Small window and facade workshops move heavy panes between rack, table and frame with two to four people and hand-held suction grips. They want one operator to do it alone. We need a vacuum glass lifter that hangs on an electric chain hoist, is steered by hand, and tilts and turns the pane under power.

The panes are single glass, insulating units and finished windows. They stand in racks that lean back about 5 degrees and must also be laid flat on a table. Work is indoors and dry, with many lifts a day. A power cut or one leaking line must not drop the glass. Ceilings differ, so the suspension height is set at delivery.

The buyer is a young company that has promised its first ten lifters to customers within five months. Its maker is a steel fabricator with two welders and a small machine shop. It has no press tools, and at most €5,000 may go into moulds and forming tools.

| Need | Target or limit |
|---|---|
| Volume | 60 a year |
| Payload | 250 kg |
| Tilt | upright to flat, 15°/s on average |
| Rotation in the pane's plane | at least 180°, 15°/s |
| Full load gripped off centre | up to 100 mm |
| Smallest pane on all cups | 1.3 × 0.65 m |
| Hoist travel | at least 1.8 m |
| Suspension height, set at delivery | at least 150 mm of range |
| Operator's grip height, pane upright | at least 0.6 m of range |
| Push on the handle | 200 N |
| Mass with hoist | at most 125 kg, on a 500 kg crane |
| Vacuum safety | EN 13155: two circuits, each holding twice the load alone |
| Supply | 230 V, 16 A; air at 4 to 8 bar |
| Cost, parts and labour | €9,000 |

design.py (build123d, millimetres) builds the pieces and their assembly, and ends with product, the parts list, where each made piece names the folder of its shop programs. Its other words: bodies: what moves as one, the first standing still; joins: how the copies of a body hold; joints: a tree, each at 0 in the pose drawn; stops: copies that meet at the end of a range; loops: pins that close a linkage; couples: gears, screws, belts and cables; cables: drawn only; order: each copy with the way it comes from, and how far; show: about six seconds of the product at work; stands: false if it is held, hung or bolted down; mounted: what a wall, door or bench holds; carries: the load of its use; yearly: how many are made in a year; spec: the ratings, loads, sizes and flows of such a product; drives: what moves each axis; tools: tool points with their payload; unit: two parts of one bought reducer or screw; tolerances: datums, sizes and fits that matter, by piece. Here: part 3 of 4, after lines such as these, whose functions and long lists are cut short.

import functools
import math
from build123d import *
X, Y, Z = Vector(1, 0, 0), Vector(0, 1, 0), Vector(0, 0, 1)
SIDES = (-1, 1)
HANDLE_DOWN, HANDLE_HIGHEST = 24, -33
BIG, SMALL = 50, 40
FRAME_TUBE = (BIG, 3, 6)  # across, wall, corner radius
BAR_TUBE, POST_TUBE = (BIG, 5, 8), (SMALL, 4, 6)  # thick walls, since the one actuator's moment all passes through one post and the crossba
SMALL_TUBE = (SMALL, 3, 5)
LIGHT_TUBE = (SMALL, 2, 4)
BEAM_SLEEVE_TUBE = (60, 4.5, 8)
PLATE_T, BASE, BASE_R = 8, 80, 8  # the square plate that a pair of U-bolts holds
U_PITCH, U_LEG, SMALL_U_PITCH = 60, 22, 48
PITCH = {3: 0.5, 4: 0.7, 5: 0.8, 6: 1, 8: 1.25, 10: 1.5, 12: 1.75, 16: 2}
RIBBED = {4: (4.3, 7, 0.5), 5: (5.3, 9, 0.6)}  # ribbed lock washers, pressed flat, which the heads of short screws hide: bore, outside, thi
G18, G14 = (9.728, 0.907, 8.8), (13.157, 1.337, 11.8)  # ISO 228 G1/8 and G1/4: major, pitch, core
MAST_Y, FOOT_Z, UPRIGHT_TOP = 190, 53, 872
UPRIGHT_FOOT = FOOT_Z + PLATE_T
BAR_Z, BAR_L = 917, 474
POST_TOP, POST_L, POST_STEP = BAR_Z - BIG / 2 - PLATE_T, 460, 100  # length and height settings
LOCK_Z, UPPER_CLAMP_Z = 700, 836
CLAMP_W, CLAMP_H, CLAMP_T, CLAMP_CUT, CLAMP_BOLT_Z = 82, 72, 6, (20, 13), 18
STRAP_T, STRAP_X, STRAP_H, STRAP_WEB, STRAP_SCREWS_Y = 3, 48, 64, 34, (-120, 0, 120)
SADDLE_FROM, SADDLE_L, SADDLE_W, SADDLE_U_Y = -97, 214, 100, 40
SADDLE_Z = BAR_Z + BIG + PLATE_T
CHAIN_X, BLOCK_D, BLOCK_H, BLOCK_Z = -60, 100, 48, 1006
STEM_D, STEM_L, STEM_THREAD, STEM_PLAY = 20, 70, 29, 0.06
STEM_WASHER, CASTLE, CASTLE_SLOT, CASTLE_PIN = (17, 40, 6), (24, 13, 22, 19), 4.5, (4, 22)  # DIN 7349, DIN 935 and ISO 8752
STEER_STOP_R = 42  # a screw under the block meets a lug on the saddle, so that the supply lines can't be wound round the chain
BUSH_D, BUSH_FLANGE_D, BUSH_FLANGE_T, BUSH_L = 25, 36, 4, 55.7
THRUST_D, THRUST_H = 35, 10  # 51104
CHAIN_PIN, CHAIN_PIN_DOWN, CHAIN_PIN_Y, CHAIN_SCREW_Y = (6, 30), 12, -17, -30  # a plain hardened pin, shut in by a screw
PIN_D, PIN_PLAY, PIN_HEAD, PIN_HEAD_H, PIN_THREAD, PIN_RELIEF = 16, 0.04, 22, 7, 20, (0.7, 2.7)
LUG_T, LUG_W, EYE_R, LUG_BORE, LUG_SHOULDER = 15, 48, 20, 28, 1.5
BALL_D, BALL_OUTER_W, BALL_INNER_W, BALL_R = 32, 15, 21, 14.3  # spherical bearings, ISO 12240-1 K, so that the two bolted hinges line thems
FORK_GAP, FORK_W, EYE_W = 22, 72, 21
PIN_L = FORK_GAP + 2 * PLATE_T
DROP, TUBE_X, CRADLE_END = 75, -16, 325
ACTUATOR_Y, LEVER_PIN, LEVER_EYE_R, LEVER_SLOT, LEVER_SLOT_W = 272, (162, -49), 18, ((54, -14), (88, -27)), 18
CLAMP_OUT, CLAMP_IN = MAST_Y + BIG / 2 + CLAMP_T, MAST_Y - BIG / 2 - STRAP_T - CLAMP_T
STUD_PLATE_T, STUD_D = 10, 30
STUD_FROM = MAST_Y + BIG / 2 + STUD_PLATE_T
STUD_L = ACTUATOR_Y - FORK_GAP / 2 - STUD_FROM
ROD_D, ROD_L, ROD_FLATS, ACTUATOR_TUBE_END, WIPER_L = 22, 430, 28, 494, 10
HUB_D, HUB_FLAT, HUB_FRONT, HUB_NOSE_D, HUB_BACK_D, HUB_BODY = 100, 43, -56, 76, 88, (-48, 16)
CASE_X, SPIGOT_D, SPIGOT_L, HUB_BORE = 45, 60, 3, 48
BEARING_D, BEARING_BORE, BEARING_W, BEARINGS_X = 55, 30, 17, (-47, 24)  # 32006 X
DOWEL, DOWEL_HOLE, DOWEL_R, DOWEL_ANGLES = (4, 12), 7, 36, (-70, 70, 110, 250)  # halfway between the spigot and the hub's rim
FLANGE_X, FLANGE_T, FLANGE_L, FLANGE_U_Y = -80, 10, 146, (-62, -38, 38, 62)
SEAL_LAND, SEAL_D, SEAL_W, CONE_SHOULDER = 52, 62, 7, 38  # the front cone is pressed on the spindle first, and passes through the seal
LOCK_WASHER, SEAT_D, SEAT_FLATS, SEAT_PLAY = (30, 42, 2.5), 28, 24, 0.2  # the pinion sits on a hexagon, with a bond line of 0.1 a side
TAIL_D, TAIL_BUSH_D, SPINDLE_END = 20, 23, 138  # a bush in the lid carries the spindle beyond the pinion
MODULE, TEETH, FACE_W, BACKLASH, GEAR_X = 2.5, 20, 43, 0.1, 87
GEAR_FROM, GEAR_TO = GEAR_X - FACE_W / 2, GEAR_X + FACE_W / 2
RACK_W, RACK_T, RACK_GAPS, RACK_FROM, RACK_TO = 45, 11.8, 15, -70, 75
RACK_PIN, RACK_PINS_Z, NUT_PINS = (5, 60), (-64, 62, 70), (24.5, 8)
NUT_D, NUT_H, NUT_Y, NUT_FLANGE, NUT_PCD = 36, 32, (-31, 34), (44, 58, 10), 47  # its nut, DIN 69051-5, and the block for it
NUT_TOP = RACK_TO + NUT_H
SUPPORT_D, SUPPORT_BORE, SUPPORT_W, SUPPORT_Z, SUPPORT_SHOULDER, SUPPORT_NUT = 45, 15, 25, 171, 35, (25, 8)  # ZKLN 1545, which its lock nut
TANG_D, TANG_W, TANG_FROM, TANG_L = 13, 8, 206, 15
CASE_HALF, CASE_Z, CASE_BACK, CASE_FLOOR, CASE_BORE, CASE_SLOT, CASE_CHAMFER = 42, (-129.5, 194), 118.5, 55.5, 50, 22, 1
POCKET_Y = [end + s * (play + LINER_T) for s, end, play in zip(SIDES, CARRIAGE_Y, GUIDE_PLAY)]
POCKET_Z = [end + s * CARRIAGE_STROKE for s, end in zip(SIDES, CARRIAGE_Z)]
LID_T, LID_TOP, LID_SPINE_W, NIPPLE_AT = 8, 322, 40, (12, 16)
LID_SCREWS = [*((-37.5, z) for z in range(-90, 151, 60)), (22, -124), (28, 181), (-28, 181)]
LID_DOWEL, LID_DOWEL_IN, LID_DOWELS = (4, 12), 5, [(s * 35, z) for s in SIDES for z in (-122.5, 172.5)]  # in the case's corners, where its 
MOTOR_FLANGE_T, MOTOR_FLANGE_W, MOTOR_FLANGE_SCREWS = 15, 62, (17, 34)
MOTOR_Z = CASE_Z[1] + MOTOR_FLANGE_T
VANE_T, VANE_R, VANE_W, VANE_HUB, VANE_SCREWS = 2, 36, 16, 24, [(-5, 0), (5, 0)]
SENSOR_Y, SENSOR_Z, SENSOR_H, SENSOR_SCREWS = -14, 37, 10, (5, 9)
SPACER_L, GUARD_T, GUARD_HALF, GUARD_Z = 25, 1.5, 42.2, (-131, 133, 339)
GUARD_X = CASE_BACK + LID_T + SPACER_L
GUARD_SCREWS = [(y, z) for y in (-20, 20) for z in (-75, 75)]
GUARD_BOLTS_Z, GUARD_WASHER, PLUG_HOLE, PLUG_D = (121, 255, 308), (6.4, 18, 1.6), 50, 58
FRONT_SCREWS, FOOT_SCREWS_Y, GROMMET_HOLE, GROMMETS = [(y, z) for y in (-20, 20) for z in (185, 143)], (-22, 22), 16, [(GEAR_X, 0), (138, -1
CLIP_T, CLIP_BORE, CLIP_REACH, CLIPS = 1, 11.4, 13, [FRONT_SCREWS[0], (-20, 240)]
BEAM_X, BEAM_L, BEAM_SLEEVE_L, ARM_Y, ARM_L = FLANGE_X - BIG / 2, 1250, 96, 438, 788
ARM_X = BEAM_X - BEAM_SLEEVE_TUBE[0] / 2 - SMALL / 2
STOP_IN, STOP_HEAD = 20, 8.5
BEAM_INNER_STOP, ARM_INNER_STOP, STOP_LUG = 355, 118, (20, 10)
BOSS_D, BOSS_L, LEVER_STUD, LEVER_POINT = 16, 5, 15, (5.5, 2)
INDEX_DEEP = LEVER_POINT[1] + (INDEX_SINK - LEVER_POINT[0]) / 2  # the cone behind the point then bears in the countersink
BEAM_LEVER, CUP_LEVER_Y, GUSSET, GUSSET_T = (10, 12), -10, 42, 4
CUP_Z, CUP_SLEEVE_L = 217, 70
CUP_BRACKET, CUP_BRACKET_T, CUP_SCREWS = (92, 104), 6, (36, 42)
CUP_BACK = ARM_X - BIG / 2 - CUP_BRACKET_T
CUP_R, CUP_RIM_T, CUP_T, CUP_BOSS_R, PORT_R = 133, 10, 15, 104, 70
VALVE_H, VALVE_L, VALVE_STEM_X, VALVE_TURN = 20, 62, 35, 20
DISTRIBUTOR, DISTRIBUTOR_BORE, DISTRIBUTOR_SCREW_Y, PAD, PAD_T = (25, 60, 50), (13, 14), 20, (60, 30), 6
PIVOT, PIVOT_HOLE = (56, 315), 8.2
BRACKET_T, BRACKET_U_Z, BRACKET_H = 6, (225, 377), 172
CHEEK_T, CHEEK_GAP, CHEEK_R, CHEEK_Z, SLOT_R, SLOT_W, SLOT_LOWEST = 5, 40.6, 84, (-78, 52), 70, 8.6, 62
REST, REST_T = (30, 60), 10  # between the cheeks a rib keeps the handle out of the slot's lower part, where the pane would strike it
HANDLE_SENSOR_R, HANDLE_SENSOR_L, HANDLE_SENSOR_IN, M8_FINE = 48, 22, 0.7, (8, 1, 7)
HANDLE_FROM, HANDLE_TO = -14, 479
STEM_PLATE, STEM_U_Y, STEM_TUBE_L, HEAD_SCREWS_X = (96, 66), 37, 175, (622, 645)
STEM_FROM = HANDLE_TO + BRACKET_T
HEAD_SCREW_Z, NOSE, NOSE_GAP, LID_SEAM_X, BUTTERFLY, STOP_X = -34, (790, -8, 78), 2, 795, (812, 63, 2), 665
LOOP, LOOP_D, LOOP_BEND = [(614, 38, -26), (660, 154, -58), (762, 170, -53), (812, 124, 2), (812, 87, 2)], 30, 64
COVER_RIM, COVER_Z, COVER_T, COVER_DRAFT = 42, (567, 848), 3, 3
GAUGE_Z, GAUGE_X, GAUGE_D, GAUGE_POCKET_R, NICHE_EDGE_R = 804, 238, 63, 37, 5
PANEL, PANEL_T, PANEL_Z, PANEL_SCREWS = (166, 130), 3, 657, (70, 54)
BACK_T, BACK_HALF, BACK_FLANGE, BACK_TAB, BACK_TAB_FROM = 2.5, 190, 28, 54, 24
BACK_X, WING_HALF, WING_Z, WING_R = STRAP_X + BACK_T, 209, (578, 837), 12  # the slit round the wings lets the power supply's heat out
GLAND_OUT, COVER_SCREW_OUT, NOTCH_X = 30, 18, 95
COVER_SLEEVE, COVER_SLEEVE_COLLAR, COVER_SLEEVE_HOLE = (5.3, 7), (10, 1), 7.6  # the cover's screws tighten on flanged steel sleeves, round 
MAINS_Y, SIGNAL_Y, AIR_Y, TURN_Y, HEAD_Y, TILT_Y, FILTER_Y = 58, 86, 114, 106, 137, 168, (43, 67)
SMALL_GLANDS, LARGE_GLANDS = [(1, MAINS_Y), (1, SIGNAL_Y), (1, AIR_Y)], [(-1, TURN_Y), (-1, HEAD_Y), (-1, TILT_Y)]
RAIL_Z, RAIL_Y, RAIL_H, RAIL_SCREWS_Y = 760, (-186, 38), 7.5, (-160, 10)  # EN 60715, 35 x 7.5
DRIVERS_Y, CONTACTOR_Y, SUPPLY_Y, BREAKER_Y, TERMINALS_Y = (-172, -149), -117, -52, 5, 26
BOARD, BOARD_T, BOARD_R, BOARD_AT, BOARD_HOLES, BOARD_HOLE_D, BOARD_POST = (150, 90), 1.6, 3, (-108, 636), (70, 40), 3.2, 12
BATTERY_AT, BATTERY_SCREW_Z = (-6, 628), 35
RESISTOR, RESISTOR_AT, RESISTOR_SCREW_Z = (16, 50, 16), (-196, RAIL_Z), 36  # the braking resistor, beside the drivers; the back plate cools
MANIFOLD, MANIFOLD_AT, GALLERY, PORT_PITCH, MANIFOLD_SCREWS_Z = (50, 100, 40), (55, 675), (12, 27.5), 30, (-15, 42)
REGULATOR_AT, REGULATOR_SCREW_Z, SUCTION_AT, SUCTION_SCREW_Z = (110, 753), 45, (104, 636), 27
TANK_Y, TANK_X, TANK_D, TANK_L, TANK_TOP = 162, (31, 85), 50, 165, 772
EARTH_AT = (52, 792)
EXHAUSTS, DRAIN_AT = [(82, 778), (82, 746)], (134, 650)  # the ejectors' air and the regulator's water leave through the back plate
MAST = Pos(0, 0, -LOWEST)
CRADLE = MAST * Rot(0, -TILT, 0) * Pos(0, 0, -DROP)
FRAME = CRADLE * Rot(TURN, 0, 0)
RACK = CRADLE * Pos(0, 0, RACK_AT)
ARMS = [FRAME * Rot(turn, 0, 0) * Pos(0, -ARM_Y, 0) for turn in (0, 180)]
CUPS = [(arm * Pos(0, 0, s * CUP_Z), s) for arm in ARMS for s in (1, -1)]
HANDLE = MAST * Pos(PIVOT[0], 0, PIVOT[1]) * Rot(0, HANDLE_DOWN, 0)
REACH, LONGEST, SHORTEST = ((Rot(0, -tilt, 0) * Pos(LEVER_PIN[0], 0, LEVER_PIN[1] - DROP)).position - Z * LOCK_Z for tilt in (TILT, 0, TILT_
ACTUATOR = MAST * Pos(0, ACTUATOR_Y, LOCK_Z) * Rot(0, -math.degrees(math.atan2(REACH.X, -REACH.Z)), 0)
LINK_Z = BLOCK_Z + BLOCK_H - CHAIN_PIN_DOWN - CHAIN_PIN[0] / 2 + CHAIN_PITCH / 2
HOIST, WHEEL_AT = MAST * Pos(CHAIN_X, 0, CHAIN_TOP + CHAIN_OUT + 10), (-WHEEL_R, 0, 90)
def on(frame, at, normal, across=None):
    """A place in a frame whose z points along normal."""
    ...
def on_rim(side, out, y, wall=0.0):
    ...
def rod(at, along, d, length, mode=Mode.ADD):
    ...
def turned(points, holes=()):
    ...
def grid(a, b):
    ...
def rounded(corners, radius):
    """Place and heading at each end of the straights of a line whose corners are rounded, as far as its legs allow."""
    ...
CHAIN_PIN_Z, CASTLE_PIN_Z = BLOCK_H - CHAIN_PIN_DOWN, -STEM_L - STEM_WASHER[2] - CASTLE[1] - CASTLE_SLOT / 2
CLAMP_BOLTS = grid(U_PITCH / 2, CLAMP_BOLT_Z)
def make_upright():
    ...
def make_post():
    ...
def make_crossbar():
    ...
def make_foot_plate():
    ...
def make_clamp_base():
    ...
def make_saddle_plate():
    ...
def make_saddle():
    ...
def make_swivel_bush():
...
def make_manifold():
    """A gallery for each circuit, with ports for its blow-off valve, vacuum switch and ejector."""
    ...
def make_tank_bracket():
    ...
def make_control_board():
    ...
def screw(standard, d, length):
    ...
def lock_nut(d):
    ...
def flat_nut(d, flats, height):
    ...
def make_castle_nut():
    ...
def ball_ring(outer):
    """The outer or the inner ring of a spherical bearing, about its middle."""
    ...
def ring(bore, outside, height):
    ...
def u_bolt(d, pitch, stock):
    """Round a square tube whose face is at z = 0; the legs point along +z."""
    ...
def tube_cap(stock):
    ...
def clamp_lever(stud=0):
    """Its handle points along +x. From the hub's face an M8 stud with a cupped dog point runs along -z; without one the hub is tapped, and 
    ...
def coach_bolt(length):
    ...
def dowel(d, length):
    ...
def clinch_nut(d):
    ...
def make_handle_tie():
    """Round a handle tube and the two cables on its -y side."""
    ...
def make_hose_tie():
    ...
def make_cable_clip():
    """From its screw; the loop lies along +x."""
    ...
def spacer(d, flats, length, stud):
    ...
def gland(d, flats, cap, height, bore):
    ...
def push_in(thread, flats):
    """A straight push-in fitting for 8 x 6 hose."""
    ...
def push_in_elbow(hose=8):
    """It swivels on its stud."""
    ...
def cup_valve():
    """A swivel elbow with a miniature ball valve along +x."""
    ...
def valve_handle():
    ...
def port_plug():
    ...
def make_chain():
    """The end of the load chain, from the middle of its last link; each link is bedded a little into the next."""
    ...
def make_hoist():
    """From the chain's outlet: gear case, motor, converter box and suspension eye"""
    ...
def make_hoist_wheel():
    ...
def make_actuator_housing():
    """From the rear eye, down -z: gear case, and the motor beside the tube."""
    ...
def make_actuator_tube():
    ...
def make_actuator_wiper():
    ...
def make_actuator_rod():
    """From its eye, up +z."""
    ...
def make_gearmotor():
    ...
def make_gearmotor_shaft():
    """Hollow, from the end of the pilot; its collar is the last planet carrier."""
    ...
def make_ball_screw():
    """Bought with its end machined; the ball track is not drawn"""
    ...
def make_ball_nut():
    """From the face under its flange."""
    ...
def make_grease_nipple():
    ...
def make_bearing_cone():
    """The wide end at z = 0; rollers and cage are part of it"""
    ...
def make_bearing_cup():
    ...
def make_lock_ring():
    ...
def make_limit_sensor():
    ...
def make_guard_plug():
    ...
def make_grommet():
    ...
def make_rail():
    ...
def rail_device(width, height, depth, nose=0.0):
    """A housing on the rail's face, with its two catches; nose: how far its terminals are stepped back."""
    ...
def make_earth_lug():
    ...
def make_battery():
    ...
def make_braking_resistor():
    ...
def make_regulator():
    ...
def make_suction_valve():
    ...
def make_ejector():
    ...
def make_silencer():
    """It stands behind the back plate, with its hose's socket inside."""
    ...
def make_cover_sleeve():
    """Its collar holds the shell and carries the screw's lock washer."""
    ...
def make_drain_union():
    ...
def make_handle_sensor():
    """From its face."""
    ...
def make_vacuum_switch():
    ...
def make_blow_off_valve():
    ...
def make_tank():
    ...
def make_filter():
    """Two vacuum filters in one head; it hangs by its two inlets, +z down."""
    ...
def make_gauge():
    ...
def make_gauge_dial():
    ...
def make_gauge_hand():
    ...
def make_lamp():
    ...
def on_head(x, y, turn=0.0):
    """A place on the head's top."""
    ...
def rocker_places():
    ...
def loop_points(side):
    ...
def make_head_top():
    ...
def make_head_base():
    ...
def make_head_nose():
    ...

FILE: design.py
def hand_loop(side):
    ends = rounded(loop_points(side), LOOP_BEND)
    with BuildPart() as part:
        with BuildLine() as path:
            for k, ((start, heading), (end, _)) in enumerate(zip(ends, ends[1:])):
                TangentArc(start, end, tangent=heading) if k % 2 else Line(start, end)
        with BuildSketch(Plane(path.line @ 0, z_dir=path.line % 0)):
            Circle(LOOP_D / 2)
        sweep()
    return part.part


def butterfly(side):
    """The hoist's throttle: a drum with a thumb wing above and a finger wing below."""
    x, y, z = BUTTERFLY
    with BuildPart() as part:
        with BuildSketch(Plane((x, side * y, z), x_dir=X, z_dir=-Y)):
            Polygon((-27, -4), (-20, 28), (8, 31), (40, 26), (40, 16), (24, 11), (37, -2), (26, -22), (27, -46), (3, -50), (-3, -28), align=None)
            fillet(vertices(), 5)
        extrude(amount=-side * (LOOP[-1][1] - y))
        fillet(part.faces().sort_by(Axis.Y)[-(side > 0)].edges(), 4)
        rod((x, side * y, z), -Y * side, 16, 10)
    return part.part


def make_rocker():
    with BuildPart() as part:
        with BuildSketch(Plane.XY.offset(-4)):
            RectangleRounded(31, 14, 4)
        extrude(amount=8)
        fillet(part.edges().group_by(Axis.Z)[-1], 3)
    return part.part


def make_stop_collar():
    return turned([(0, -11.5), (8, -11.5), (8, -3), (14.5, -3), (14.5, 0), (10, 7), (0, 7)])


def make_stop_button():
    return turned([(0, 7), (10, 7), (11, 10), (15, 12), (15, 18), (11, 21), (0, 22)])


# ================================================================ places
FLIP = Rot(180, 0, 0)
UPRIGHTS_Y = [s * MAST_Y for s in SIDES]
CLAMPS_Z = (LOCK_Z, UPPER_CLAMP_Z)
AXIS, SPIN = on(CRADLE, (0, 0, 0), X, Y), on(FRAME, (0, 0, 0), X, Y)
SWIVEL = MAST * Pos(CHAIN_X, 0, 0)
SADDLE_FLOOR = SADDLE_Z - BIG / 2
RACE_Z = SADDLE_FLOOR - BUSH_FLANGE_T - THRUST_H
HINGES = [on(MAST, (0, s * MAST_Y, 0), Y * s, -X * s) for s in SIDES]  # the bearings' seats open outward, so that one shoulder takes the thrust each way
SCREW_AXIS = CRADLE * Pos(GEAR_X, 0, 0)
CARRIAGE = RACK * Pos(GEAR_X, 0, 0)
LID_BACK, GUARD_BACK = CASE_BACK + LID_T, GUARD_X + GUARD_T
STUD = on(MAST, (0, STUD_FROM, LOCK_Z), Y, X)
ROD_EYE = ACTUATOR * Pos(0, 0, -REACH.length)
GAUGE = on(MAST, (GAUGE_X, 0, GAUGE_Z), X, Y)
CHEEK_OUT = CHEEK_GAP / 2 + CHEEK_T
FORK_OUT = FORK_GAP / 2 + PLATE_T


def on_wall(y, z, out=0.0):
    return on(MAST, (BACK_X + out, y, z), X, Y)


def on_rail(y):
    return MAST * Pos(BACK_X + RAIL_H, y, RAIL_Z)


def on_cup(cup, x):
    return on(cup, (x, 0, 0), -X, Y)


def nuts_of(u_bolts, pitch):
    return [place * Pos(s * pitch / 2, 0, t) for place, t in u_bolts for s in SIDES]


# each with the plate that it holds: posts, saddle, forks, beam, handle brackets
U_BOLTS = [*((on(MAST, (0, y + s * U_PITCH / 2, BAR_Z - BIG / 2), -Z, X), PLATE_T) for y in UPRIGHTS_Y for s in SIDES),
           *((on(MAST, (0, s * SADDLE_U_Y, BAR_Z + BIG / 2), Z, X), PLATE_T) for s in SIDES),
           *((on(CRADLE, (TUBE_X, y + s * U_PITCH / 2, BIG / 2), Z, X), PLATE_T) for y in UPRIGHTS_Y for s in SIDES),
           *((on(FRAME, (FLANGE_X, y, 0), X, Z), FLANGE_T) for y in FLANGE_U_Y),
           *((on(MAST, (BIG / 2, y, z), X, Y), BRACKET_T) for y in UPRIGHTS_Y for z in BRACKET_U_Z)]
STEM_U_BOLTS = [(on(HANDLE, (HANDLE_TO, s * STEM_U_Y, 0), X, Z), BRACKET_T) for s in SIDES]
CLAMP_BASES = [*(MAST * Pos(0, y, z) for z in (POST_TOP, LUG_H) for y in UPRIGHTS_Y), *(CRADLE * Pos(TUBE_X, y, BIG / 2) for y in UPRIGHTS_Y)]
CLAMP_POINTS = [(s, x, z + dz) for z in CLAMPS_Z for s in SIDES for x, dz in CLAMP_BOLTS]
PINS = [*(on(CRADLE, (0, s * (MAST_Y + FORK_OUT), DROP), -Y * s, X) for s in SIDES), on(CRADLE, (LEVER_PIN[0], ACTUATOR_Y - FORK_OUT, LEVER_PIN[1]), Y, X)]
PIN_ENDS = [*(pin * Pos(0, 0, PIN_L) for pin in PINS), STUD * Pos(0, 0, STUD_L + FORK_GAP)]
BEARINGS = [Pos(0, 0, BEARINGS_X[0]), Pos(0, 0, BEARINGS_X[1] + BEARING_W) * FLIP]
BAR_CAPS = [on(MAST, (0, s * BAR_L / 2, BAR_Z), Y * s, X) for s in SIDES]
BIG_CAPS = [*(on(MAST, (SADDLE_FROM + SADDLE_L * (s > 0), 0, SADDLE_Z), X * s, Y) for s in SIDES),
            *(on(CRADLE, (TUBE_X, s * CRADLE_END, 0), Y * s, X) for s in SIDES), *(on(FRAME, (BEAM_X, s * BEAM_L / 2, 0), Y * s, X) for s in SIDES)]
SMALL_CAPS = [on(arm, (ARM_X, 0, s * ARM_L / 2), Z * s, X) for arm in ARMS for s in (1, -1)]
# of each arm, then of each cup; last, in the cradle tube
END_SCREWS = [*(on(arm, (BEAM_X + BIG / 2, ARM_Y + STOP_IN - BEAM_L / 2, 0), X, Z) for arm in ARMS), *(on(arm, (ARM_X + SMALL / 2, 0, s * (ARM_L / 2 - STOP_IN)), X, Y) for arm in ARMS for s in (1, -1)),
              *(on(CRADLE, (TUBE_X + BIG / 2, s * (CRADLE_END - STOP_IN), 0), X, Z) for s in SIDES)]
STOP_LUGS = [*(on(arm, (BEAM_X - BIG / 2, ARM_Y - BEAM_INNER_STOP, 0), -X, Z) for arm in ARMS), *(on(arm, (ARM_X - SMALL / 2, 0, s * ARM_INNER_STOP), -X, Y) for arm in ARMS for s in (1, -1))]
BOSSES = [*(on(arm, (BEAM_X + BEAM_SLEEVE_TUBE[0] / 2, *BEAM_LEVER), X) for arm in ARMS), *(on(cup, (ARM_X + BIG / 2, CUP_LEVER_Y, 0), X) for cup, _ in CUPS)]
LEVERS = [*(on(arm, (BEAM_X + BIG / 2 - INDEX_DEEP + LEVER_STUD, *BEAM_LEVER), X, Y) for arm in ARMS),
          *(on(cup, (ARM_X + SMALL / 2 - INDEX_DEEP + LEVER_STUD, CUP_LEVER_Y, 0), X, Y) * Rot(0, 0, turn) for (cup, _), turn in zip(CUPS, (48, -29, 260, 206)))]
VALVES = [on(cup, (CUP_BACK, PORT_R, 0), X, (Z * -s).rotate(Axis.X, s * VALVE_TURN)) for cup, s in CUPS]
DISTRIBUTOR_X = BEAM_X - BIG / 2 - PAD_T
OUTLETS = [on(FRAME, (DISTRIBUTOR_X - DISTRIBUTOR_BORE[0], t * DISTRIBUTOR[1] / 2, s * DISTRIBUTOR_BORE[1]), Y * t, X) for t in SIDES for s in (1, -1)]
INLETS = [on(FRAME, (DISTRIBUTOR_X - DISTRIBUTOR[0], 0, s * DISTRIBUTOR_BORE[1]), -X, Y) for s in (1, -1)]
MANIFOLD_PLACE = on_wall(*MANIFOLD_AT)
MANIFOLD_ENDS = [on(MANIFOLD_PLACE, (x, s * MANIFOLD[1] / 2, GALLERY[1]), Y * s, X) for s in SIDES for x in GALLERIES]
GAUGE_ELBOW = on(MANIFOLD_PLACE, (MANIFOLD[0] / 2, GAUGE_PORT_Z, GALLERY[1]), X, Z)
PORTS = {k: [MANIFOLD_PLACE * Pos(x, k * PORT_PITCH, MANIFOLD[2]) for x in GALLERIES] for k in (-1, 0, 1)}
GLANDS, TWIN_GLANDS = ([MAST * on_rim(side, GLAND_OUT, y, FLANGE_GAP) for side, y in places] for places in (SMALL_GLANDS, LARGE_GLANDS))
CLINCHED = {size: [on_wall(y, z, -BACK_T) * FLIP for y, z in points] for size, points in WALL_NUTS.items()}
CLINCHED[5] += [*(on_wall(y, z) for y, z in STRAP_POINTS), *(MAST * on_rim(side, COVER_SCREW_OUT, y, FLANGE_GAP + BACK_T) * FLIP for side, y in COVER_SCREWS)]
FRONT_HEADS = [on(CRADLE, (CASE_X - GUARD_T - (CLIP_T if at in CLIPS else RIBBED[4][2]), *at), -X) for at in (*FRONT_SCREWS, CLIPS[1])]
COVER_SEATS = [MAST * on_rim(side, COVER_SCREW_OUT, y) for side, y in COVER_SCREWS]
BULKHEADS = [on_wall(y, z, -BACK_T) * FLIP for y, z in (*EXHAUSTS, DRAIN_AT)]
HANDLE_SENSOR = on(MAST, (PIVOT[0] + HANDLE_SENSOR_AT[0], MAST_Y + CHEEK_GAP / 2 + HANDLE_SENSOR_IN, PIVOT[1] + HANDLE_SENSOR_AT[1]), Y, X)
CHEEKS = [on(MAST, (PIVOT[0], y + dy, PIVOT[1]), -Y, X) for y in UPRIGHTS_Y for dy in (-CHEEK_GAP / 2, CHEEK_OUT)]
HOSE_RUN = [Vector(34, 80, 390), Vector(34, 66, 300)]
HOSE_TIES = [on(MAST, HOSE_RUN[0] * share + HOSE_RUN[1] * (1 - share) + X * 4.5, HOSE_RUN[0] - HOSE_RUN[1], X) for share in (0.75, 0.3)]
HANDLE_TIES = [*(on(HANDLE, (x, MAST_Y, 0), X, Y) for x in (280, 410)), on(HANDLE, (HANDLE_TO - SMALL / 2, 110, 0), -Y, X)]
TANKS = [MAST * Pos(BACK_X + x, TANK_Y, TANK_TOP) for x in TANK_X]
FILTER = MAST * on_rim(-1, GLAND_OUT, sum(FILTER_Y) / 2, FLANGE_GAP)
HANDLE_LOCKS = [on(HANDLE, (SLOT_R, s * (MAST_Y - CHEEK_OUT), 0), -Y * s, (-Z).rotate(Axis.Y, -HANDLE_DOWN)) for s in SIDES]
HANDLE_BOLTS = [on(HANDLE, (SLOT_R, s * (MAST_Y + CHEEK_OUT), 0), Y * s, X) for s in SIDES]

if __name__ == "__main__":
    upright, post, foot, base, clamp, strap = make_upright(), make_post(), make_foot_plate(), make_clamp_base(), make_clamp_plate(), make_unit_strap()
    lug, cheek, lever, pin, half_tube = make_tilt_lug(), make_fork_cheek(), make_tilt_lever(), make_pivot_pin(), make_cradle_tube()
    cone, cup_ring, sensor, grommet = make_bearing_cone(), make_bearing_cup(), make_limit_sensor(), make_grommet()
    arm_tube, beam_sleeve, gusset, cup_sleeve = make_arm(), make_beam_sleeve(), make_gusset(), make_cup_sleeve()
    bracket, cup_plate, seal, valve, red_handle, plug = make_cup_bracket(), make_cup_plate(), make_cup_seal(), cup_valve(), valve_handle(), port_plug()
    bracket_base, bracket_cheek, handle_tube, rocker = make_bracket_base(), make_bracket_cheek(), make_handle_tube(), make_rocker()
    big_u, small_u, bar_cap, big_cap, small_cap = u_bolt(8, U_PITCH, FRAME_TUBE), u_bolt(6, SMALL_U_PITCH, LIGHT_TUBE), tube_cap(BAR_TUBE), tube_cap(FRAME_TUBE), tube_cap(SMALL_TUBE)
    orange_lever, black_lever, fitting, elbow = clamp_lever(LEVER_STUD), clamp_lever(), push_in(G18[0], 13), push_in_elbow()
    cable_gland, twin_gland, handle_tie, hose_tie = gland(16, 19, 21.2, 25, 10.6), gland(20, 24, 26, 28, 13), make_handle_tie(), make_hose_tie()
    side_plate, boss, stop_lug, handle_cap, handle_bolt = make_carriage_plate(), make_lever_boss(), make_stop_lug(), tube_cap(LIGHT_TUBE), coach_bolt(65)
    small_spacer, big_spacer, driver, tank, lamp = spacer(4, 7, SPACER_L, 6), spacer(6, 10, SPACER_L, 6), rail_device(22.5, 99, 100, 20), make_tank(), make_lamp()
    ejector, switch, blow_off, silencer = make_ejector(), make_vacuum_switch(), make_blow_off_valve(), make_silencer()
    liner, handle_stop, clip, ball_seat, ball = make_liner(), make_handle_stop(), make_cable_clip(), ball_ring(True), ball_ring(False)

    assembly = Compound(children=[
        HOIST * make_hoist(),  # Hoist-1
        on(HOIST, WHEEL_AT, Y) * make_hoist_wheel(),  # Hoist wheel-1
        SWIVEL * Pos(0, 0, LINK_Z) * make_chain(),  # Chain-1
        SWIVEL * Pos(0, 0, BLOCK_Z) * make_swivel_block(),  # Swivel block-1
        on(SWIVEL, (0, CHAIN_PIN_Y, BLOCK_Z + CHAIN_PIN_Z), Y) * dowel(*CHAIN_PIN),  # Chain pin-1
        on(SWIVEL, (0, CHAIN_SCREW_Y, BLOCK_Z + CHAIN_PIN_Z), -Y) * screw("ISO4762", 8, 12),  # Chain screw-1
        SWIVEL * Pos(0, 0, SADDLE_FLOOR) * make_swivel_bush(),  # Swivel bush-1
        SWIVEL * Pos(0, 0, RACE_Z + 3) * ring(STEM_D + 1, THRUST_D, THRUST_H - 3),  # Swivel bearing-1
        SWIVEL * Pos(0, 0, RACE_Z) * ring(STEM_D, THRUST_D, 3),  # Swivel race-1
        SWIVEL * Pos(0, 0, RACE_Z) * FLIP * ring(*STEM_WASHER),  # Swivel washer-1
        SWIVEL * Pos(0, 0, RACE_Z - STEM_WASHER[2]) * FLIP * make_castle_nut(),  # Swivel nut-1
        on(SWIVEL, (0, -CASTLE_PIN[1] / 2, BLOCK_Z + CASTLE_PIN_Z), Y) * ring(0.6 * CASTLE_PIN[0], CASTLE_PIN[0] + 0.04, CASTLE_PIN[1]),  # Spring pin-1
        SWIVEL * Pos(-STEER_STOP_R, 0, BLOCK_Z) * FLIP * screw("ISO4762", 5, 10),  # Steer screw-1
        on(MAST, (SADDLE_FROM, 0, SADDLE_Z), X, Y) * make_saddle(),  # Saddle-1
        MAST * Pos(0, 0, BAR_Z + BIG / 2) * make_saddle_plate(),  # Saddle plate-1
        on(MAST, (0, -BAR_L / 2, BAR_Z), Y, X) * make_crossbar(),  # Crossbar-1
        *[on(MAST, (0, y, POST_TOP), -Z, X) * post for y in UPRIGHTS_Y],  # Post
        *[MAST * Pos(0, y, UPRIGHT_FOOT) * upright for y in UPRIGHTS_Y],  # Upright
        *[MAST * Pos(0, y, FOOT_Z) * foot for y in UPRIGHTS_Y],  # Foot plate
        *[place * base for place in CLAMP_BASES],  # Clamp base
        *[place * big_u for place, _ in U_BOLTS],  # U bolt
        *[place * lock_nut(8) for place in nuts_of(U_BOLTS, U_PITCH)],  # U bolt nut
        *[place * bar_cap for place in BAR_CAPS],  # Crossbar cap
        *[place * big_cap for place in BIG_CAPS],  # Large cap
        *[place * small_cap for place in SMALL_CAPS],  # Small cap
        *[on(MAST, (0, s * CLAMP_IN, z), Y * s, X) * clamp for z in CLAMPS_Z for s in SIDES],  # Clamp plate
        *[on(MAST, (0, s * (MAST_Y + BIG / 2), z), Y * s, X) * clamp for s, z in ((-1, LOCK_Z), (-1, UPPER_CLAMP_Z), (1, UPPER_CLAMP_Z))],  # Clamp plate
        STUD * Pos(0, 0, -STUD_PLATE_T) * make_stud_plate(),  # Stud plate-1
        *[MAST * Pos(0, 0, z) * strap for z in CLAMPS_Z],  # Unit strap
        *[on(MAST, (x, s * CLAMP_IN, z), -Y * s, Z) * screw("ISO4017", 8, 80) for s, x, z in CLAMP_POINTS],  # Clamp bolt
        *[on(MAST, (x, STUD_FROM if s > 0 and abs(z - LOCK_Z) < CLAMP_H else s * CLAMP_OUT, z), Y * s, Z) * lock_nut(8) for s, x, z in CLAMP_POINTS],  # Clamp nut
        *[on(MAST, (0, y, LOCK_Z), -Y, X) * screw("ISO4017", 10, 80) for y in (-CLAMP_OUT, CLAMP_IN)],  # Post bolt
        on(MAST, (0, -CLAMP_IN, LOCK_Z), Y, X) * lock_nut(10),  # Post nut-1

        *[place * Pos(0, 0, -BALL_OUTER_W / 2 - LUG_SHOULDER) * lug for place in HINGES],  # Tilt lug
        *[place * ball_seat for place in HINGES],  # Tilt bearing
        *[place * ball for place in HINGES],  # Tilt ball
        *[on(MAST, (dx, y + dy, LUG_H), -Z) * screw("ISO4762", 8, 16) for y in UPRIGHTS_Y for dx, dy in grid(U_PITCH / 2, U_PITCH / 2)],  # Foot screw
        *[on(CRADLE, (0, y + dy, DROP), -Y, X) * cheek for y in UPRIGHTS_Y for dy in (-FORK_GAP / 2, FORK_OUT)],  # Fork cheek
        *[on(CRADLE, (LEVER_PIN[0], ACTUATOR_Y + dy, LEVER_PIN[1]), -Y, X) * lever for dy in (-FORK_GAP / 2, FORK_OUT)],  # Tilt lever
        *[place * pin for place in PINS],  # Pivot pin
        *[place * ring(13, 24, 2.5) for place in PIN_ENDS],  # Pin washer
        *[place * Pos(0, 0, 2.5) * lock_nut(12) for place in PIN_ENDS],  # Pin nut
        STUD * make_actuator_stud(),  # Actuator stud-1
        ACTUATOR * make_actuator_housing(),  # Actuator housing-1
        ACTUATOR * make_actuator_tube(),  # Actuator tube-1
        ACTUATOR * Pos(0, 0, -ACTUATOR_TUBE_END - WIPER_L) * make_actuator_wiper(),  # Actuator wiper-1
        ROD_EYE * make_actuator_rod(),  # Actuator rod-1
        *[on(CRADLE, (TUBE_X, s * HUB_FLAT, 0), Y * s, X) * half_tube for s in SIDES],  # Cradle tube

        AXIS * make_hub(),  # Hub-1
        *[AXIS * place * cup_ring for place in BEARINGS],  # Bearing cup
        *[SPIN * place * cone for place in BEARINGS],  # Bearing cone
        AXIS * Pos(0, 0, HUB_FRONT) * ring(SEAL_LAND, SEAL_D + 0.04, SEAL_W),  # Lip seal-1
        SPIN * make_spindle(),  # Spindle-1
        SPIN * Pos(0, 0, LOCK_X) * ring(*LOCK_WASHER),  # Lock washer-1
        SPIN * Pos(0, 0, LOCK_X + LOCK_WASHER[2]) * make_lock_ring(),  # Lock ring-1
        SPIN * Pos(0, 0, GEAR_FROM) * make_pinion(),  # Pinion-1
        SPIN * Pos(0, 0, SPINDLE_END) * make_limit_vane(),  # Limit vane-1
        *[SPIN * Pos(x, y, SPINDLE_END + VANE_T) * screw("ISO4762", 4, 8) for x, y in VANE_SCREWS],  # Vane screw
        CRADLE * make_drive_case(),  # Drive case-1
        *[AXIS * Pos(y, z, CASE_FLOOR - HUB_SCREW_SINK) * screw("ISO7380", 6, 16) for y, z in HUB_SCREWS],  # Hub screw
        *[AXIS * Pos(y, z, CASE_X - DOWEL[1] / 2) * dowel(*DOWEL) for y, z in HUB_DOWELS],  # Hub dowel
        *[on(SCREW_AXIS, (0, y, sum(POCKET_Z) / 2), -Y * s, X) * liner for s, y in zip(SIDES, POCKET_Y)],  # Liner
        CARRIAGE * make_rack(),  # Rack-1
        CARRIAGE * make_nut_block(),  # Nut block-1
        *[on(CARRIAGE, (x, 0, 0), X, Y) * side_plate for x in (-RACK_W / 2 - PLATE_T, RACK_W / 2)],  # Carriage plate
        *[on(CARRIAGE, (-RACK_PIN[1] / 2, y, z), X) * dowel(*RACK_PIN) for y, z in CARRIAGE_PINS],  # Rack pin
        CARRIAGE * Pos(0, 0, NUT_TOP) * make_ball_nut(),  # Ball nut-1
        *[CARRIAGE * Pos(x, y, NUT_TOP + NUT_FLANGE[2]) * screw("ISO7380", 6, 25) for x, y in NUT_SCREWS],  # Ball nut screw
        SCREW_AXIS * make_ball_screw(),  # Ball screw-1
        SCREW_AXIS * Pos(0, 0, SUPPORT_Z) * ring(SUPPORT_NUT[0] + 0.1, SUPPORT_D, SUPPORT_W),  # Thrust bearing-1
        SCREW_AXIS * Pos(0, 0, SUPPORT_Z) * ring(SUPPORT_BORE, SUPPORT_NUT[0], SUPPORT_W),  # Thrust race-1
        SCREW_AXIS * Pos(0, 0, SUPPORT_Z + SUPPORT_W) * ring(SUPPORT_BORE, *SUPPORT_NUT),  # Thrust nut-1
        SCREW_AXIS * Pos(0, 0, CASE_Z[1]) * make_motor_flange(),  # Motor flange-1
        *[SCREW_AXIS * Pos(x, y, MOTOR_Z) * screw("ISO4762", 6, 25) for x, y in grid(*MOTOR_FLANGE_SCREWS)],  # Motor flange screw
        SCREW_AXIS * Pos(0, 0, MOTOR_Z) * make_gearmotor(),  # Gearmotor-1
        SCREW_AXIS * Pos(0, 0, MOTOR_Z - 2) * make_gearmotor_shaft(),  # Gearmotor shaft-1
        *[SCREW_AXIS * Pos(x, y, CASE_Z[1] + MOTOR_SCREW_SINK) * FLIP * screw("ISO4762", 5, 16) for x, y in MOTOR_SCREWS],  # Gearmotor screw
        AXIS * Pos(0, 0, CASE_BACK) * make_case_lid(),  # Case lid-1
        AXIS * Pos(0, 0, CASE_BACK) * ring(TAIL_D + 0.02, TAIL_BUSH_D + 0.04, LID_T),  # Tail bush-1
        *[AXIS * Pos(y, z, CASE_BACK + LID_DOWEL_IN - LID_DOWEL[1]) * dowel(*LID_DOWEL) for y, z in LID_DOWELS],  # Lid dowel
        AXIS * Pos(*NIPPLE_AT, LID_BACK) * make_grease_nipple(),  # Grease nipple-1
        *[AXIS * Pos(y, z, LID_BACK) * screw("ISO4762", 4, 16) for y, z in LID_SCREWS],  # Lid screw
        *[AXIS * Pos(SENSOR_Y, s * SENSOR_Z, LID_BACK) * Rot(0, 0, 90 - 90 * s) * sensor for s in SIDES],  # Limit sensor
        *[AXIS * Pos(y, z, LID_BACK + SENSOR_H) * screw("ISO4762", 3, 16) for y, z in SENSOR_POINTS],  # Sensor screw
        *[AXIS * Pos(y, z, LID_BACK) * small_spacer for y, z in GUARD_SCREWS],  # Small spacer
        *[AXIS * Pos(0, z, LID_BACK) * big_spacer for z in GUARD_BOLTS_Z],  # Large spacer
        CRADLE * make_lower_guard(),  # Lower guard-1
        CRADLE * make_upper_guard(),  # Upper guard-1
        CRADLE * make_guard_front(),  # Guard front-1
        CRADLE * Pos(GUARD_FOOT_X, 0, CASE_Z[0] - GUARD_T) * make_guard_foot(),  # Guard foot-1
        *[AXIS * Pos(y, z, GUARD_BACK) * screw("ISO7380", 4, 8) for y, z in GUARD_SCREWS],  # Guard screw
        *[place * screw("ISO7380", 4, 8) for place in FRONT_HEADS],  # Guard screw
        *[on(CRADLE, (CASE_X - GUARD_T, *at), -X) * ring(*RIBBED[4]) for at in FRONT_SCREWS if at not in CLIPS],  # Small lock washer
        *[on(CRADLE, (CASE_X - GUARD_T, *at), -X, -Y) * clip for at in CLIPS],  # Cable clip
        on(CRADLE, (CASE_X, *CLIPS[1]), X, Y) * lock_nut(4),  # Clip nut-1
        *[on(CRADLE, (GEAR_X, y, CASE_Z[0] - GUARD_T), -Z) * screw("ISO7380", 4, 8) for y in FOOT_SCREWS_Y],  # Guard screw
        *[AXIS * Pos(0, z, GUARD_BACK) * ring(*GUARD_WASHER) for z in GUARD_BOLTS_Z],  # Guard washer
        *[AXIS * Pos(0, z, GUARD_BACK + GUARD_WASHER[2]) * screw("ISO4017", 6, 12) for z in GUARD_BOLTS_Z],  # Guard bolt
        AXIS * Pos(0, 0, GUARD_BACK) * make_guard_plug(),  # Guard plug-1
        *[CRADLE * Pos(x, y, GUARD_Z[2]) * grommet for x, y in GROMMETS],  # Grommet

        SPIN * Pos(0, 0, FLANGE_X) * make_beam_flange(),  # Beam flange-1
        *[SPIN * Pos(x, y, FLANGE_X + 0.04) * FLIP * screw("ISO10642", 8, 20) for x, y in SPINDLE_SCREWS],  # Spindle screw
        on(FRAME, (BEAM_X, -BEAM_L / 2, 0), Y, X) * make_beam(),  # Beam-1
        on(FRAME, (BEAM_X - BIG / 2, 0, 0), -X, Y) * make_distributor_pad(),  # Distributor pad-1
        FRAME * Pos(DISTRIBUTOR_X, 0, 0) * make_distributor(),  # Distributor-1
        *[on(FRAME, (DISTRIBUTOR_X - DISTRIBUTOR[0], s * DISTRIBUTOR_SCREW_Y, 0), -X) * screw("ISO4762", 5, 30) for s in SIDES],  # Block screw
        *[on_wall(y, z, MANIFOLD[2]) * screw("ISO4762", 5, 45) for y, z in MANIFOLD_POINTS],  # Manifold screw
        *[place * fitting for place in OUTLETS + MANIFOLD_ENDS],  # Hose fitting
        *[place * elbow for place in INLETS],  # Hose elbow
        GAUGE_ELBOW * push_in_elbow(4),  # Gauge elbow-1
        *[on(arm, (BEAM_X, -BEAM_SLEEVE_L / 2, 0), Y, X) * beam_sleeve for arm in ARMS],  # Beam sleeve
        *[arm * Pos(ARM_X, 0, -ARM_L / 2) * arm_tube for arm in ARMS],  # Arm
        *[on(arm, (ARM_X + SMALL / 2, -s * GUSSET_T / 2, s * BEAM_SLEEVE_TUBE[0] / 2), Y * s, Z * s) * gusset for arm in ARMS for s in SIDES],  # Gusset
        *[place * stop_lug for place in STOP_LUGS],  # Stop lug
        SWIVEL * Pos(STEER_STOP_R, 0, SADDLE_Z + BIG / 2) * stop_lug,  # Stop lug
        *[place * screw("ISO4762", 5, 10) for place in END_SCREWS],  # Stop screw
        *[place * FLIP * Pos(0, 0, FRAME_TUBE[1]) * lock_nut(5) for place in END_SCREWS],  # Stop nut
        *[place * boss for place in BOSSES],  # Lever boss
        *[place * orange_lever for place in LEVERS],  # Slider lever
        *[cup * Pos(ARM_X, 0, -CUP_SLEEVE_L / 2) * cup_sleeve for cup, _ in CUPS],  # Cup sleeve
        *[on_cup(cup, ARM_X - BIG / 2) * bracket for cup, _ in CUPS],  # Cup bracket
        *[on_cup(cup, CUP_BACK) * cup_plate for cup, _ in CUPS],  # Cup plate
        *[on_cup(cup, CUP_BACK) * seal for cup, _ in CUPS],  # Cup seal
        *[on(cup, (ARM_X - BIG / 2, y, z), X) * screw("ISO4762", 6, 14) for cup, _ in CUPS for y, z in grid(*CUP_SCREWS)],  # Cup screw
        *[place * valve for place in VALVES],  # Cup valve
        *[place * red_handle for place in VALVES],  # Valve handle
        *[on(cup, (CUP_BACK, -PORT_R, 0), X) * plug for cup, _ in CUPS],  # Port plug

        *[on(MAST, (BIG / 2, y, BRACKET_Z), X, Y) * bracket_base for y in UPRIGHTS_Y],  # Bracket base
        *[place * bracket_cheek for place in CHEEKS[:3]],  # Bracket cheek
        CHEEKS[3] * make_sensor_cheek(),  # Sensor cheek-1
        *[on(MAST, (PIVOT[0], y + REST_T / 2, PIVOT[1]), -Y, X) * handle_stop for y in UPRIGHTS_Y],  # Handle stop
        HANDLE_SENSOR * make_handle_sensor(),  # Handle sensor-1
        HANDLE_SENSOR * Pos(0, 0, CHEEK_T - HANDLE_SENSOR_IN) * flat_nut(8, 13, 4),  # Sensor nut-1
        *[on(MAST, (PIVOT[0], s * (MAST_Y + CHEEK_OUT), PIVOT[1]), Y * s) * screw("ISO7380", 8, 65) for s in SIDES],  # Handle pivot
        *[on(MAST, (PIVOT[0], s * (MAST_Y - CHEEK_OUT), PIVOT[1]), -Y * s, X) * lock_nut(8) for s in SIDES],  # Handle nut
        *[place * handle_bolt for place in HANDLE_BOLTS],  # Handle bolt
        *[place * black_lever for place in HANDLE_LOCKS],  # Handle lever
        *[on(HANDLE, (HANDLE_TO, y, 0), X, Y) * handle_cap for y in UPRIGHTS_Y],  # Handle cap
        *[place * handle_tie for place in HANDLE_TIES],  # Handle tie
        *[place * hose_tie for place in HOSE_TIES],  # Hose tie
        *[on(HANDLE, (HANDLE_FROM, y, 0), X, Z) * handle_tube for y in UPRIGHTS_Y],  # Handle tube
        on(HANDLE, (HANDLE_TO - SMALL / 2, SMALL / 2 - MAST_Y, 0), Y, X) * make_yoke_tube(),  # Yoke tube-1
        on(HANDLE, (HANDLE_TO, 0, 0), X, Y) * make_stem_plate(),  # Stem plate-1
        on(HANDLE, (STEM_FROM, 0, 0), X, Z) * make_stem(),  # Stem-1
        *[place * small_u for place, _ in STEM_U_BOLTS],  # Stem U bolt
        *[place * lock_nut(6) for place in nuts_of(STEM_U_BOLTS, SMALL_U_PITCH)],  # Stem nut
        HANDLE * make_head_top(),  # Head top-1
        HANDLE * make_head_base(),  # Head base-1
        HANDLE * make_head_nose(),  # Head nose-1
        HANDLE * hand_loop(-1),  # Left hand loop-1
        HANDLE * hand_loop(1),  # Right hand loop-1
        HANDLE * butterfly(-1),  # Left butterfly-1
        HANDLE * butterfly(1),  # Right butterfly-1
        *[HANDLE * place * rocker for place in rocker_places()],  # Rocker
        HANDLE * on_head(STOP_X, 0) * make_stop_collar(),  # Stop collar-1
        HANDLE * on_head(STOP_X, 0) * make_stop_button(),  # Stop button-1
        *[on(HANDLE, (x, 0, HEAD_SCREW_Z), -Z) * screw("ISO4762", 6, 60) for x in HEAD_SCREWS_X],  # Head screw

        MAST * make_back_plate(),  # Back plate-1
        *[place * clinch_nut(5) for place in CLINCHED[5]],  # Large clinch nut
        *[place * clinch_nut(4) for place in CLINCHED[4]],  # Small clinch nut
        *[on(MAST, (STRAP_X - STRAP_T, y, z), -X) * screw("ISO4762", 5, 8) for y, z in STRAP_POINTS],  # Plate screw
        *[on_wall(y, z, BACK_T) * screw("ISO4762", 5, 8) for y, z in TANK_POINTS],  # Plate screw
        on_wall(*EARTH_AT) * make_earth_lug(),  # Earth lug-1
        on_wall(*EARTH_AT, 1 + RIBBED[5][2]) * screw("ISO4762", 5, 8),  # Plate screw
        *[on_wall(y, z, 1) * ring(*RIBBED[5]) for y, z in (EARTH_AT, *RAIL_POINTS)],  # Large lock washer
        MAST * Pos(BACK_X, RAIL_Y[0], RAIL_Z) * make_rail(),  # Rail-1
        *[on_wall(y, z, 1 + RIBBED[5][2]) * screw("ISO7380", 5, 8) for y, z in RAIL_POINTS],  # Rail screw
        *[on_rail(y) * driver for y in DRIVERS_Y],  # Motor driver
        on_rail(CONTACTOR_Y) * rail_device(36, 80, 70, 22),  # Contactor-1
        on_rail(SUPPLY_Y) * rail_device(85.5, 125, 128, 8),  # Power supply-1
        on_rail(BREAKER_Y) * rail_device(18, 85, 70, 22),  # Breaker-1
        on_rail(TERMINALS_Y) * rail_device(18, 60, 45, 12),  # Terminals-1
        *[on_wall(y, z, -BACK_T) * ring(3, 4.2, BOARD_POST) for y, z in BOARD_POINTS],  # Board post
        on_wall(*BOARD_AT, BOARD_POST - BACK_T) * make_control_board(),  # Control board-1
        *[on_wall(y, z, BOARD_POST - BACK_T + BOARD_T) * screw("ISO4762", 3, 6) for y, z in BOARD_POINTS],  # Board screw
        on_wall(*BATTERY_AT) * make_battery(),  # Battery-1
        on_wall(*REGULATOR_AT) * make_regulator(),  # Regulator-1
        on_wall(*SUCTION_AT) * make_suction_valve(),  # Suction valve-1
        on_wall(*RESISTOR_AT) * make_braking_resistor(),  # Braking resistor-1

        *[on_wall(y, z, 3) * screw("ISO4762", 4, 8) for y, z in LUG_POINTS],  # Lug screw
        MANIFOLD_PLACE * make_manifold(),  # Manifold-1
        *[place * blow_off for place in PORTS[-1]],  # Blow off valve
        *[place * switch for place in PORTS[0]],  # Vacuum switch
        *[place * ejector for place in PORTS[1]],  # Ejector
        MAST * Pos(BACK_X, TANK_Y, TANK_TOP) * make_tank_bracket(),  # Tank bracket-1
        *[place * tank for place in TANKS],  # Tank
        *[place * cable_gland for place in GLANDS],  # Gland
        *[place * FLIP * Pos(0, 0, BACK_T) * flat_nut(16, 20, 5) for place in GLANDS],  # Gland nut
        *[place * Pos(0, 0, BACK_T) * flat_nut(16, 20, 5) for place in TANKS],  # Gland nut
        *[place * twin_gland for place in TWIN_GLANDS],  # Twin gland
        *[place * FLIP * Pos(0, 0, BACK_T) * flat_nut(20, 26, 5) for place in TWIN_GLANDS],  # Twin gland nut
        FILTER * make_filter(),  # Filter-1
        *[MAST * on_rim(-1, GLAND_OUT, y, FLANGE_GAP + BACK_T) * FLIP * flat_nut(12, 15, 5) for y in FILTER_Y],  # Bulkhead nut
        GAUGE * FLIP * Pos(0, 0, COVER_T) * flat_nut(12, 15, 5),  # Bulkhead nut
        *[place * silencer for place in BULKHEADS[:2]],  # Silencer
        BULKHEADS[2] * make_drain_union(),  # Drain union-1
        *[place * FLIP * Pos(0, 0, BACK_T) * flat_nut(12, 15, 5) for place in BULKHEADS],  # Bulkhead nut
        MAST * make_cover(),  # Cover-1
        *[place * make_cover_sleeve() for place in COVER_SEATS],  # Cover sleeve
        *[place * Pos(0, 0, COVER_SLEEVE_COLLAR[1]) * ring(*RIBBED[5]) for place in COVER_SEATS],  # Large lock washer
        *[place * Pos(0, 0, COVER_SLEEVE_COLLAR[1] + RIBBED[5][2]) * screw("ISO7380", 5, 10) for place in COVER_SEATS],  # Cover screw
        MAST * on_front(0, PANEL_Z) * make_panel(),  # Panel-1
        *[MAST * on_front(y, z, PANEL_T) * screw("ISO7380", 4, 12) for y, z in PANEL_POINTS],  # Panel screw
        *[MAST * on_front(y, z, -COVER_T) * FLIP * lock_nut(4) for y, z in PANEL_POINTS],  # Panel nut
        GAUGE * make_gauge(),  # Gauge-1
        GAUGE * make_gauge_dial(),  # Gauge dial-1
        GAUGE * Rot(0, 0, -45) * make_gauge_hand(),  # Gauge hand-1
        MAST * on_front(*LAMP_POINTS[0]) * lamp,  # Red lamp-1
        MAST * on_front(*LAMP_POINTS[1]) * lamp,  # Green lamp-1
        *[MAST * on_front(*p, -COVER_T) * FLIP * flat_nut(8, 11, 2.5) for p in LAMP_POINTS],  # Lamp nut
    ])


# ================================================================ the product
def each(name, *numbers):
    """Copies of a piece: each(name, n) is the first n, each(name, a, b) those from a to b."""
    first, last = (1, *numbers) if len(numbers) == 1 else numbers
    return [f"{name}-{k}" for k in range(first, last + 1)]


def one(*names):
    return [f"{name}-1" for name in names]


def spot(frame, x=0.0, y=0.0, z=0.0):
    return [round(v, 4) for v in (frame * Pos(x, y, z)).position]


def way(frame, direction):
    return [round(v, 6) for v in (frame * Pos(direction)).position - frame.position]


def made(material, finish, **more):
    return dict(material=material, finish=finish, **more)


def bought(name, finish=None, grams=None, **more):
    return {"bought": name, **({"finish": finish} if finish else {}), **({"grams": grams} if grams else {}), **more}


def thread(male, size, start, end):
    d, pitch = size[:2] if isinstance(size, tuple) else (size, PITCH[size])
    return {"male": male, "d": d, "pitch": pitch, "from": list(start), "to": list(end)}


def stud(size, length):
    return [thread(True, size, (0, 0, 0), (0, 0, -length))]


def u_threads(d, pitch):
    return [thread(True, d, (s * pitch / 2, 0, U_LEG), (s * pitch / 2, 0, -4)) for s in SIDES]


STEEL, STRONG, SHAFT, LIGHT, SHEET = "mild steel S235", "structural steel S355", "alloy steel 42CrMo4", "aluminium 6061-T6", "aluminium 5052-H32"
ZINC, RED, BLACK, ORANGE, SLATE, NICKEL = "zinc steel", "#d80f1c paint", "black plastic", "#f5871a plastic", "#6d7288 plastic", "nickel"
MADE = {
    "Crossbar": made(STRONG, RED),
    **{name: made(STEEL, RED) for name in ("Upright", "Foot plate")},
    **{name: made(STEEL, ZINC) for name in ("Saddle", "Saddle plate")},
    "Post": made(STRONG, ZINC),
    **{name: made(STEEL, ZINC) for name in ("Unit strap", "Limit vane", "Gusset", "Cup sleeve", "Cup bracket", "Beam sleeve", "Lever boss", "Stop lug", "Distributor pad",
                                            "Bracket cheek", "Sensor cheek", "Handle stop", "Handle tube", "Yoke tube", "Stem plate", "Stem", "Back plate", "Tank bracket")},
    **{name: made(STRONG, ZINC) for name in ("Clamp base", "Tilt lug", "Fork cheek", "Tilt lever", "Cradle tube", "Hub", "Beam flange", "Beam", "Arm", "Clamp plate", "Stud plate", "Bracket base")},
    "Carriage plate": made(STRONG, "blackened steel"),
    "Swivel block": made(SHAFT, ZINC),
    **{name: made(steel, ZINC, threads=[thread(True, 12, (0, 0, z + PIN_RELIEF[1]), (0, 0, z + PIN_THREAD))]) for name, steel, z in (("Pivot pin", SHAFT, PIN_L), ("Actuator stud", STRONG, STUD_L + FORK_GAP))},
    **{name: made(SHAFT, "blackened steel") for name in ("Spindle", "Pinion", "Rack")},
    **{name: made(LIGHT, "aluminium") for name in ("Drive case", "Motor flange", "Nut block", "Distributor", "Manifold")},
    **{name: made(SHEET, "aluminium") for name in ("Lower guard", "Upper guard", "Guard front", "Guard foot", "Case lid")},
    **{name: made("phosphor bronze", "bronze") for name in ("Swivel bush", "Liner")},
    "Cup plate": made(LIGHT, RED),
    "Cup seal": made("rubber EPDM", "#d9dade rubber"),
    "Cover": made("ABS", "#e00d12 plastic"),
    "Panel": made("acrylic", BLACK),
    "Control board": made("FR4", "green"),
}
HOIST_NAME = "electric chain hoist with frequency converter and brake motor, its brake eased open by a pull cord in a power cut, 230 V 750 W, 400 kg, 0 to 10 m/min"
ACTUATOR_NAME = "linear actuator with ball screw, load brake and three adjustable limit switches, 24 V 20 A motor, 6 kN, 320 mm stroke, 48 mm/s"
MOTOR_NAME = "flat brushless motor 24 V 200 W with 0.5 Nm holding brake and planetary gearbox 32:1, 62 mm, hollow shaft with two flats, 18 Nm at 98 rpm"
HEAD_NAME = "tiller head with butterfly throttle (0.5 to 4.5 V, with an off-centre contact), six rockers, belly switch and stop button, 24 V, with M6 brass inserts"
VALVE_NAME, GAUGE_NAME = "miniature ball valve with swivel elbow, G1/4 to 8 mm hose", "vacuum gauge 63 mm, 0 to -1 bar, rear bulkhead M12x1.5 for 4 mm hose"
THRUST_NAME, TAPER_NAME = "thrust ball bearing 51104, 20x35x10", "taper roller bearing 32006 X, 30x55x17"
BALL_NAME, SUPPORT_NAME = "spherical plain bearing GE 16 PW, PTFE lined, 16x32x21", "sealed double-row angular thrust bearing ZKLN 1545-2RS, 15x45x25"
SCREW_NAME = "ball screw 20x5 with preloaded flange nut and wipers, 192 long, end machined, 30 kN static"
BOUGHT = {
    **{name: bought(standard, ZINC) for name, standard in {
        "Chain screw": "ISO4762 M8x12", "Steer screw": "ISO4762 M5x10", "U bolt nut": "ISO7040 M8", "Clamp bolt": "ISO4017 M8x80", "Clamp nut": "ISO7040 M8", "Post bolt": "ISO4017 M10x80",
        "Post nut": "ISO7040 M10", "Foot screw": "ISO4762 M8x16", "Pin washer": "ISO7089 M12", "Pin nut": "ISO7040 M12", "Vane screw": "ISO4762 M4x8", "Ball nut screw": "ISO7380 M6x25", "Hub screw": "ISO7380 M6x16",
        "Rack pin": "ISO2338 5x60", "Hub dowel": "ISO2338 4x12", "Lid dowel": "ISO2338 4x12", "Motor flange screw": "ISO4762 M6x25", "Gearmotor screw": "ISO4762 M5x16", "Lid screw": "ISO4762 M4x16", "Sensor screw": "ISO4762 M3x16",
        "Guard screw": "ISO7380 M4x8", "Guard bolt": "ISO4017 M6x12", "Spindle screw": "ISO10642 M8x20", "Block screw": "ISO4762 M5x30", "Manifold screw": "ISO4762 M5x45", "Stop screw": "ISO4762 M5x10", "Cup screw": "ISO4762 M6x14",
        "Handle pivot": "ISO7380 M8x65", "Handle nut": "ISO7040 M8", "Stem nut": "ISO7040 M6", "Head screw": "ISO4762 M6x60", "Plate screw": "ISO4762 M5x8",
        "Rail screw": "ISO7380 M5x8", "Board post": "STANDOFF M3x12", "Board screw": "ISO4762 M3x6", "Lug screw": "ISO4762 M4x8", "Cover screw": "ISO7380 M5x10", "Panel screw": "ISO7380 M4x12",
        "Panel nut": "ISO10511 M4", "Clip nut": "ISO10511 M4", "Sensor nut": "ISO4035 M8x1", "Stop nut": "ISO7040 M5", "Large clinch nut": "CLINCH M5", "Small clinch nut": "CLINCH M4"}.items()},
    "Gland": bought("GLAND M16", "light grey plastic"),
    "Twin gland": bought("cable gland M20x1.5 with a two-hole insert", "light grey plastic", 12, threads=stud((20, 1.5), 8)),
    "Twin gland nut": bought("lock nut M20x1.5 for glands", NICKEL, 9, threads=[thread(False, (20, 1.5), (0, 0, 0), (0, 0, 5))]),
    "Handle tie": bought("cable tie 4.8 x 200", BLACK, 1, material="PA6", flexible=True), "Hose tie": bought("cable tie 4.8 x 100", BLACK, 0.5, material="PA6", flexible=True),
    "Cable clip": bought("P-clip 11 mm for an M4 screw", BLACK, 1, material="PA6"),
    "Hoist": bought(HOIST_NAME, "dark grey paint", 14500),
    "Hoist wheel": bought(HOIST_NAME, "steel", 500),
    "Chain": bought("load chain 5 x 15, EN 818-7", ZINC, 115, material="alloy steel 42CrMo4"),
    "Chain pin": bought("hardened dowel pin ISO 8734 A 6x30", "steel", 6.6, material="bearing steel 100Cr6"),
    "Swivel bearing": bought(THRUST_NAME, "steel", 24), "Swivel race": bought(THRUST_NAME, "steel", 14),
    "Swivel washer": bought("heavy washer DIN 7349 17x40x6, 200 HV", ZINC, 48),
    "Swivel nut": bought("castle nut DIN 935 M16, class 8", ZINC, 38, threads=[thread(False, 16, (0, 0, 0), (0, 0, CASTLE[3]))]),
    "Spring pin": bought("spring pin ISO 8752 4x22", "blackened steel", 1.4, material="spring steel"),
    "Bearing cup": bought(TAPER_NAME, "steel", 55), "Bearing cone": bought(TAPER_NAME, "steel", 115),
    "Ball screw": bought(SCREW_NAME, "steel", 390, threads=[thread(True, (SUPPORT_BORE, 1), (0, 0, SUPPORT_Z + SUPPORT_W - 2), (0, 0, TANG_FROM))]), "Ball nut": bought(SCREW_NAME, "steel", 310),
    "Thrust bearing": bought(SUPPORT_NAME, "steel", 150), "Thrust race": bought(SUPPORT_NAME, "steel", 60),
    "Thrust nut": bought("precision lock nut ZM 15, M15x1", "blackened steel", 18, threads=[thread(False, (SUPPORT_BORE, 1), (0, 0, 0), (0, 0, SUPPORT_NUT[1]))]),
    "Lip seal": bought("shaft seal 52x62x7, DIN 3760", "black rubber", 12, material="rubber NBR"),
    "Lock washer": bought("support washer DIN 988 30x42x2.5", "steel", 13),
    "Lock ring": bought("self-locking nut KMK 6, M30x1.5", "steel", 55, threads=[thread(False, (30, 1.5), (0, 0, 0), (0, 0, 9))]),
    "Tail bush": bought("wrapped steel bush, PTFE lined, 20x23x8", "steel", 6),
    "Grease nipple": bought("grease nipple DIN 71412 A M6", ZINC, 3, threads=stud(6, 5)),
    "Guard washer": bought("large washer ISO 7093 M6", ZINC, 2.8),
    "Small lock washer": bought("ribbed lock washer M4, 4.3x7x0.5", ZINC, 0.1), "Large lock washer": bought("ribbed lock washer M5, 5.3x9x0.6", ZINC, 0.2),
    "Cover sleeve": bought("flanged steel spacer sleeve 5.3x7x3, collar 10x1", ZINC, 0.8),
    "Tilt bearing": bought(BALL_NAME, "steel", 27), "Tilt ball": bought(BALL_NAME, "steel", 53),
    "U bolt": bought("square U-bolt M8 for 50 mm tube, 8.8", ZINC, 78, threads=u_threads(8, U_PITCH)),
    "Stem U bolt": bought("square U-bolt M6 for 40 mm tube, 8.8", ZINC, 37, threads=u_threads(6, SMALL_U_PITCH)),
    "Large cap": bought("ribbed tube insert 50x50", BLACK, 10, material="LDPE"), "Small cap": bought("ribbed tube insert 40x40x3", BLACK, 7, material="LDPE"),
    "Crossbar cap": bought("ribbed tube insert 50x50x5", BLACK, 10, material="LDPE"), "Handle cap": bought("ribbed tube insert 40x40x2", BLACK, 7, material="LDPE"),
    "Slider lever": bought("adjustable clamping lever with hardened screw M8x15, cupped dog point", "#f5701a paint", 70, threads=stud(8, LEVER_STUD)),
    "Handle lever": bought("adjustable clamping lever with captive washer, tapped M8", "black paint", 68, threads=[thread(False, 8, (0, 0, 0), (0, 0, 17))]),
    "Handle bolt": bought("coach bolt DIN 603 M8x65, 8.8", ZINC, 31, threads=[thread(True, 8, (0, 0, -43), (0, 0, -65))]),
    "Actuator housing": bought(ACTUATOR_NAME, BLACK, 3600), "Actuator tube": bought(ACTUATOR_NAME, "aluminium", 1300), "Actuator wiper": bought(ACTUATOR_NAME, BLACK, 20), "Actuator rod": bought(ACTUATOR_NAME, "chrome", 750),
    "Gearmotor": bought(MOTOR_NAME, "black paint", 2300, threads=[thread(False, 5, (x, y, 0), (x, y, 10)) for x, y in MOTOR_SCREWS]), "Gearmotor shaft": bought(MOTOR_NAME, "steel", 39),
    "Limit sensor": bought("flat inductive limit sensor 30x18, 24 V PNP, 5 mm", "#e8c020 plastic", 20),
    "Handle sensor": bought("short inductive sensor M8x1, flush, 24 V PNP, 2 mm", NICKEL, 8, threads=[thread(True, M8_FINE, (0, 0, 0), (0, 0, HANDLE_SENSOR_L - 3))]),
    "Small spacer": bought("hexagon spacer M4x25, male and female", NICKEL, 9, threads=[*stud(4, 6), thread(False, 4, (0, 0, SPACER_L), (0, 0, SPACER_L - 9))]),
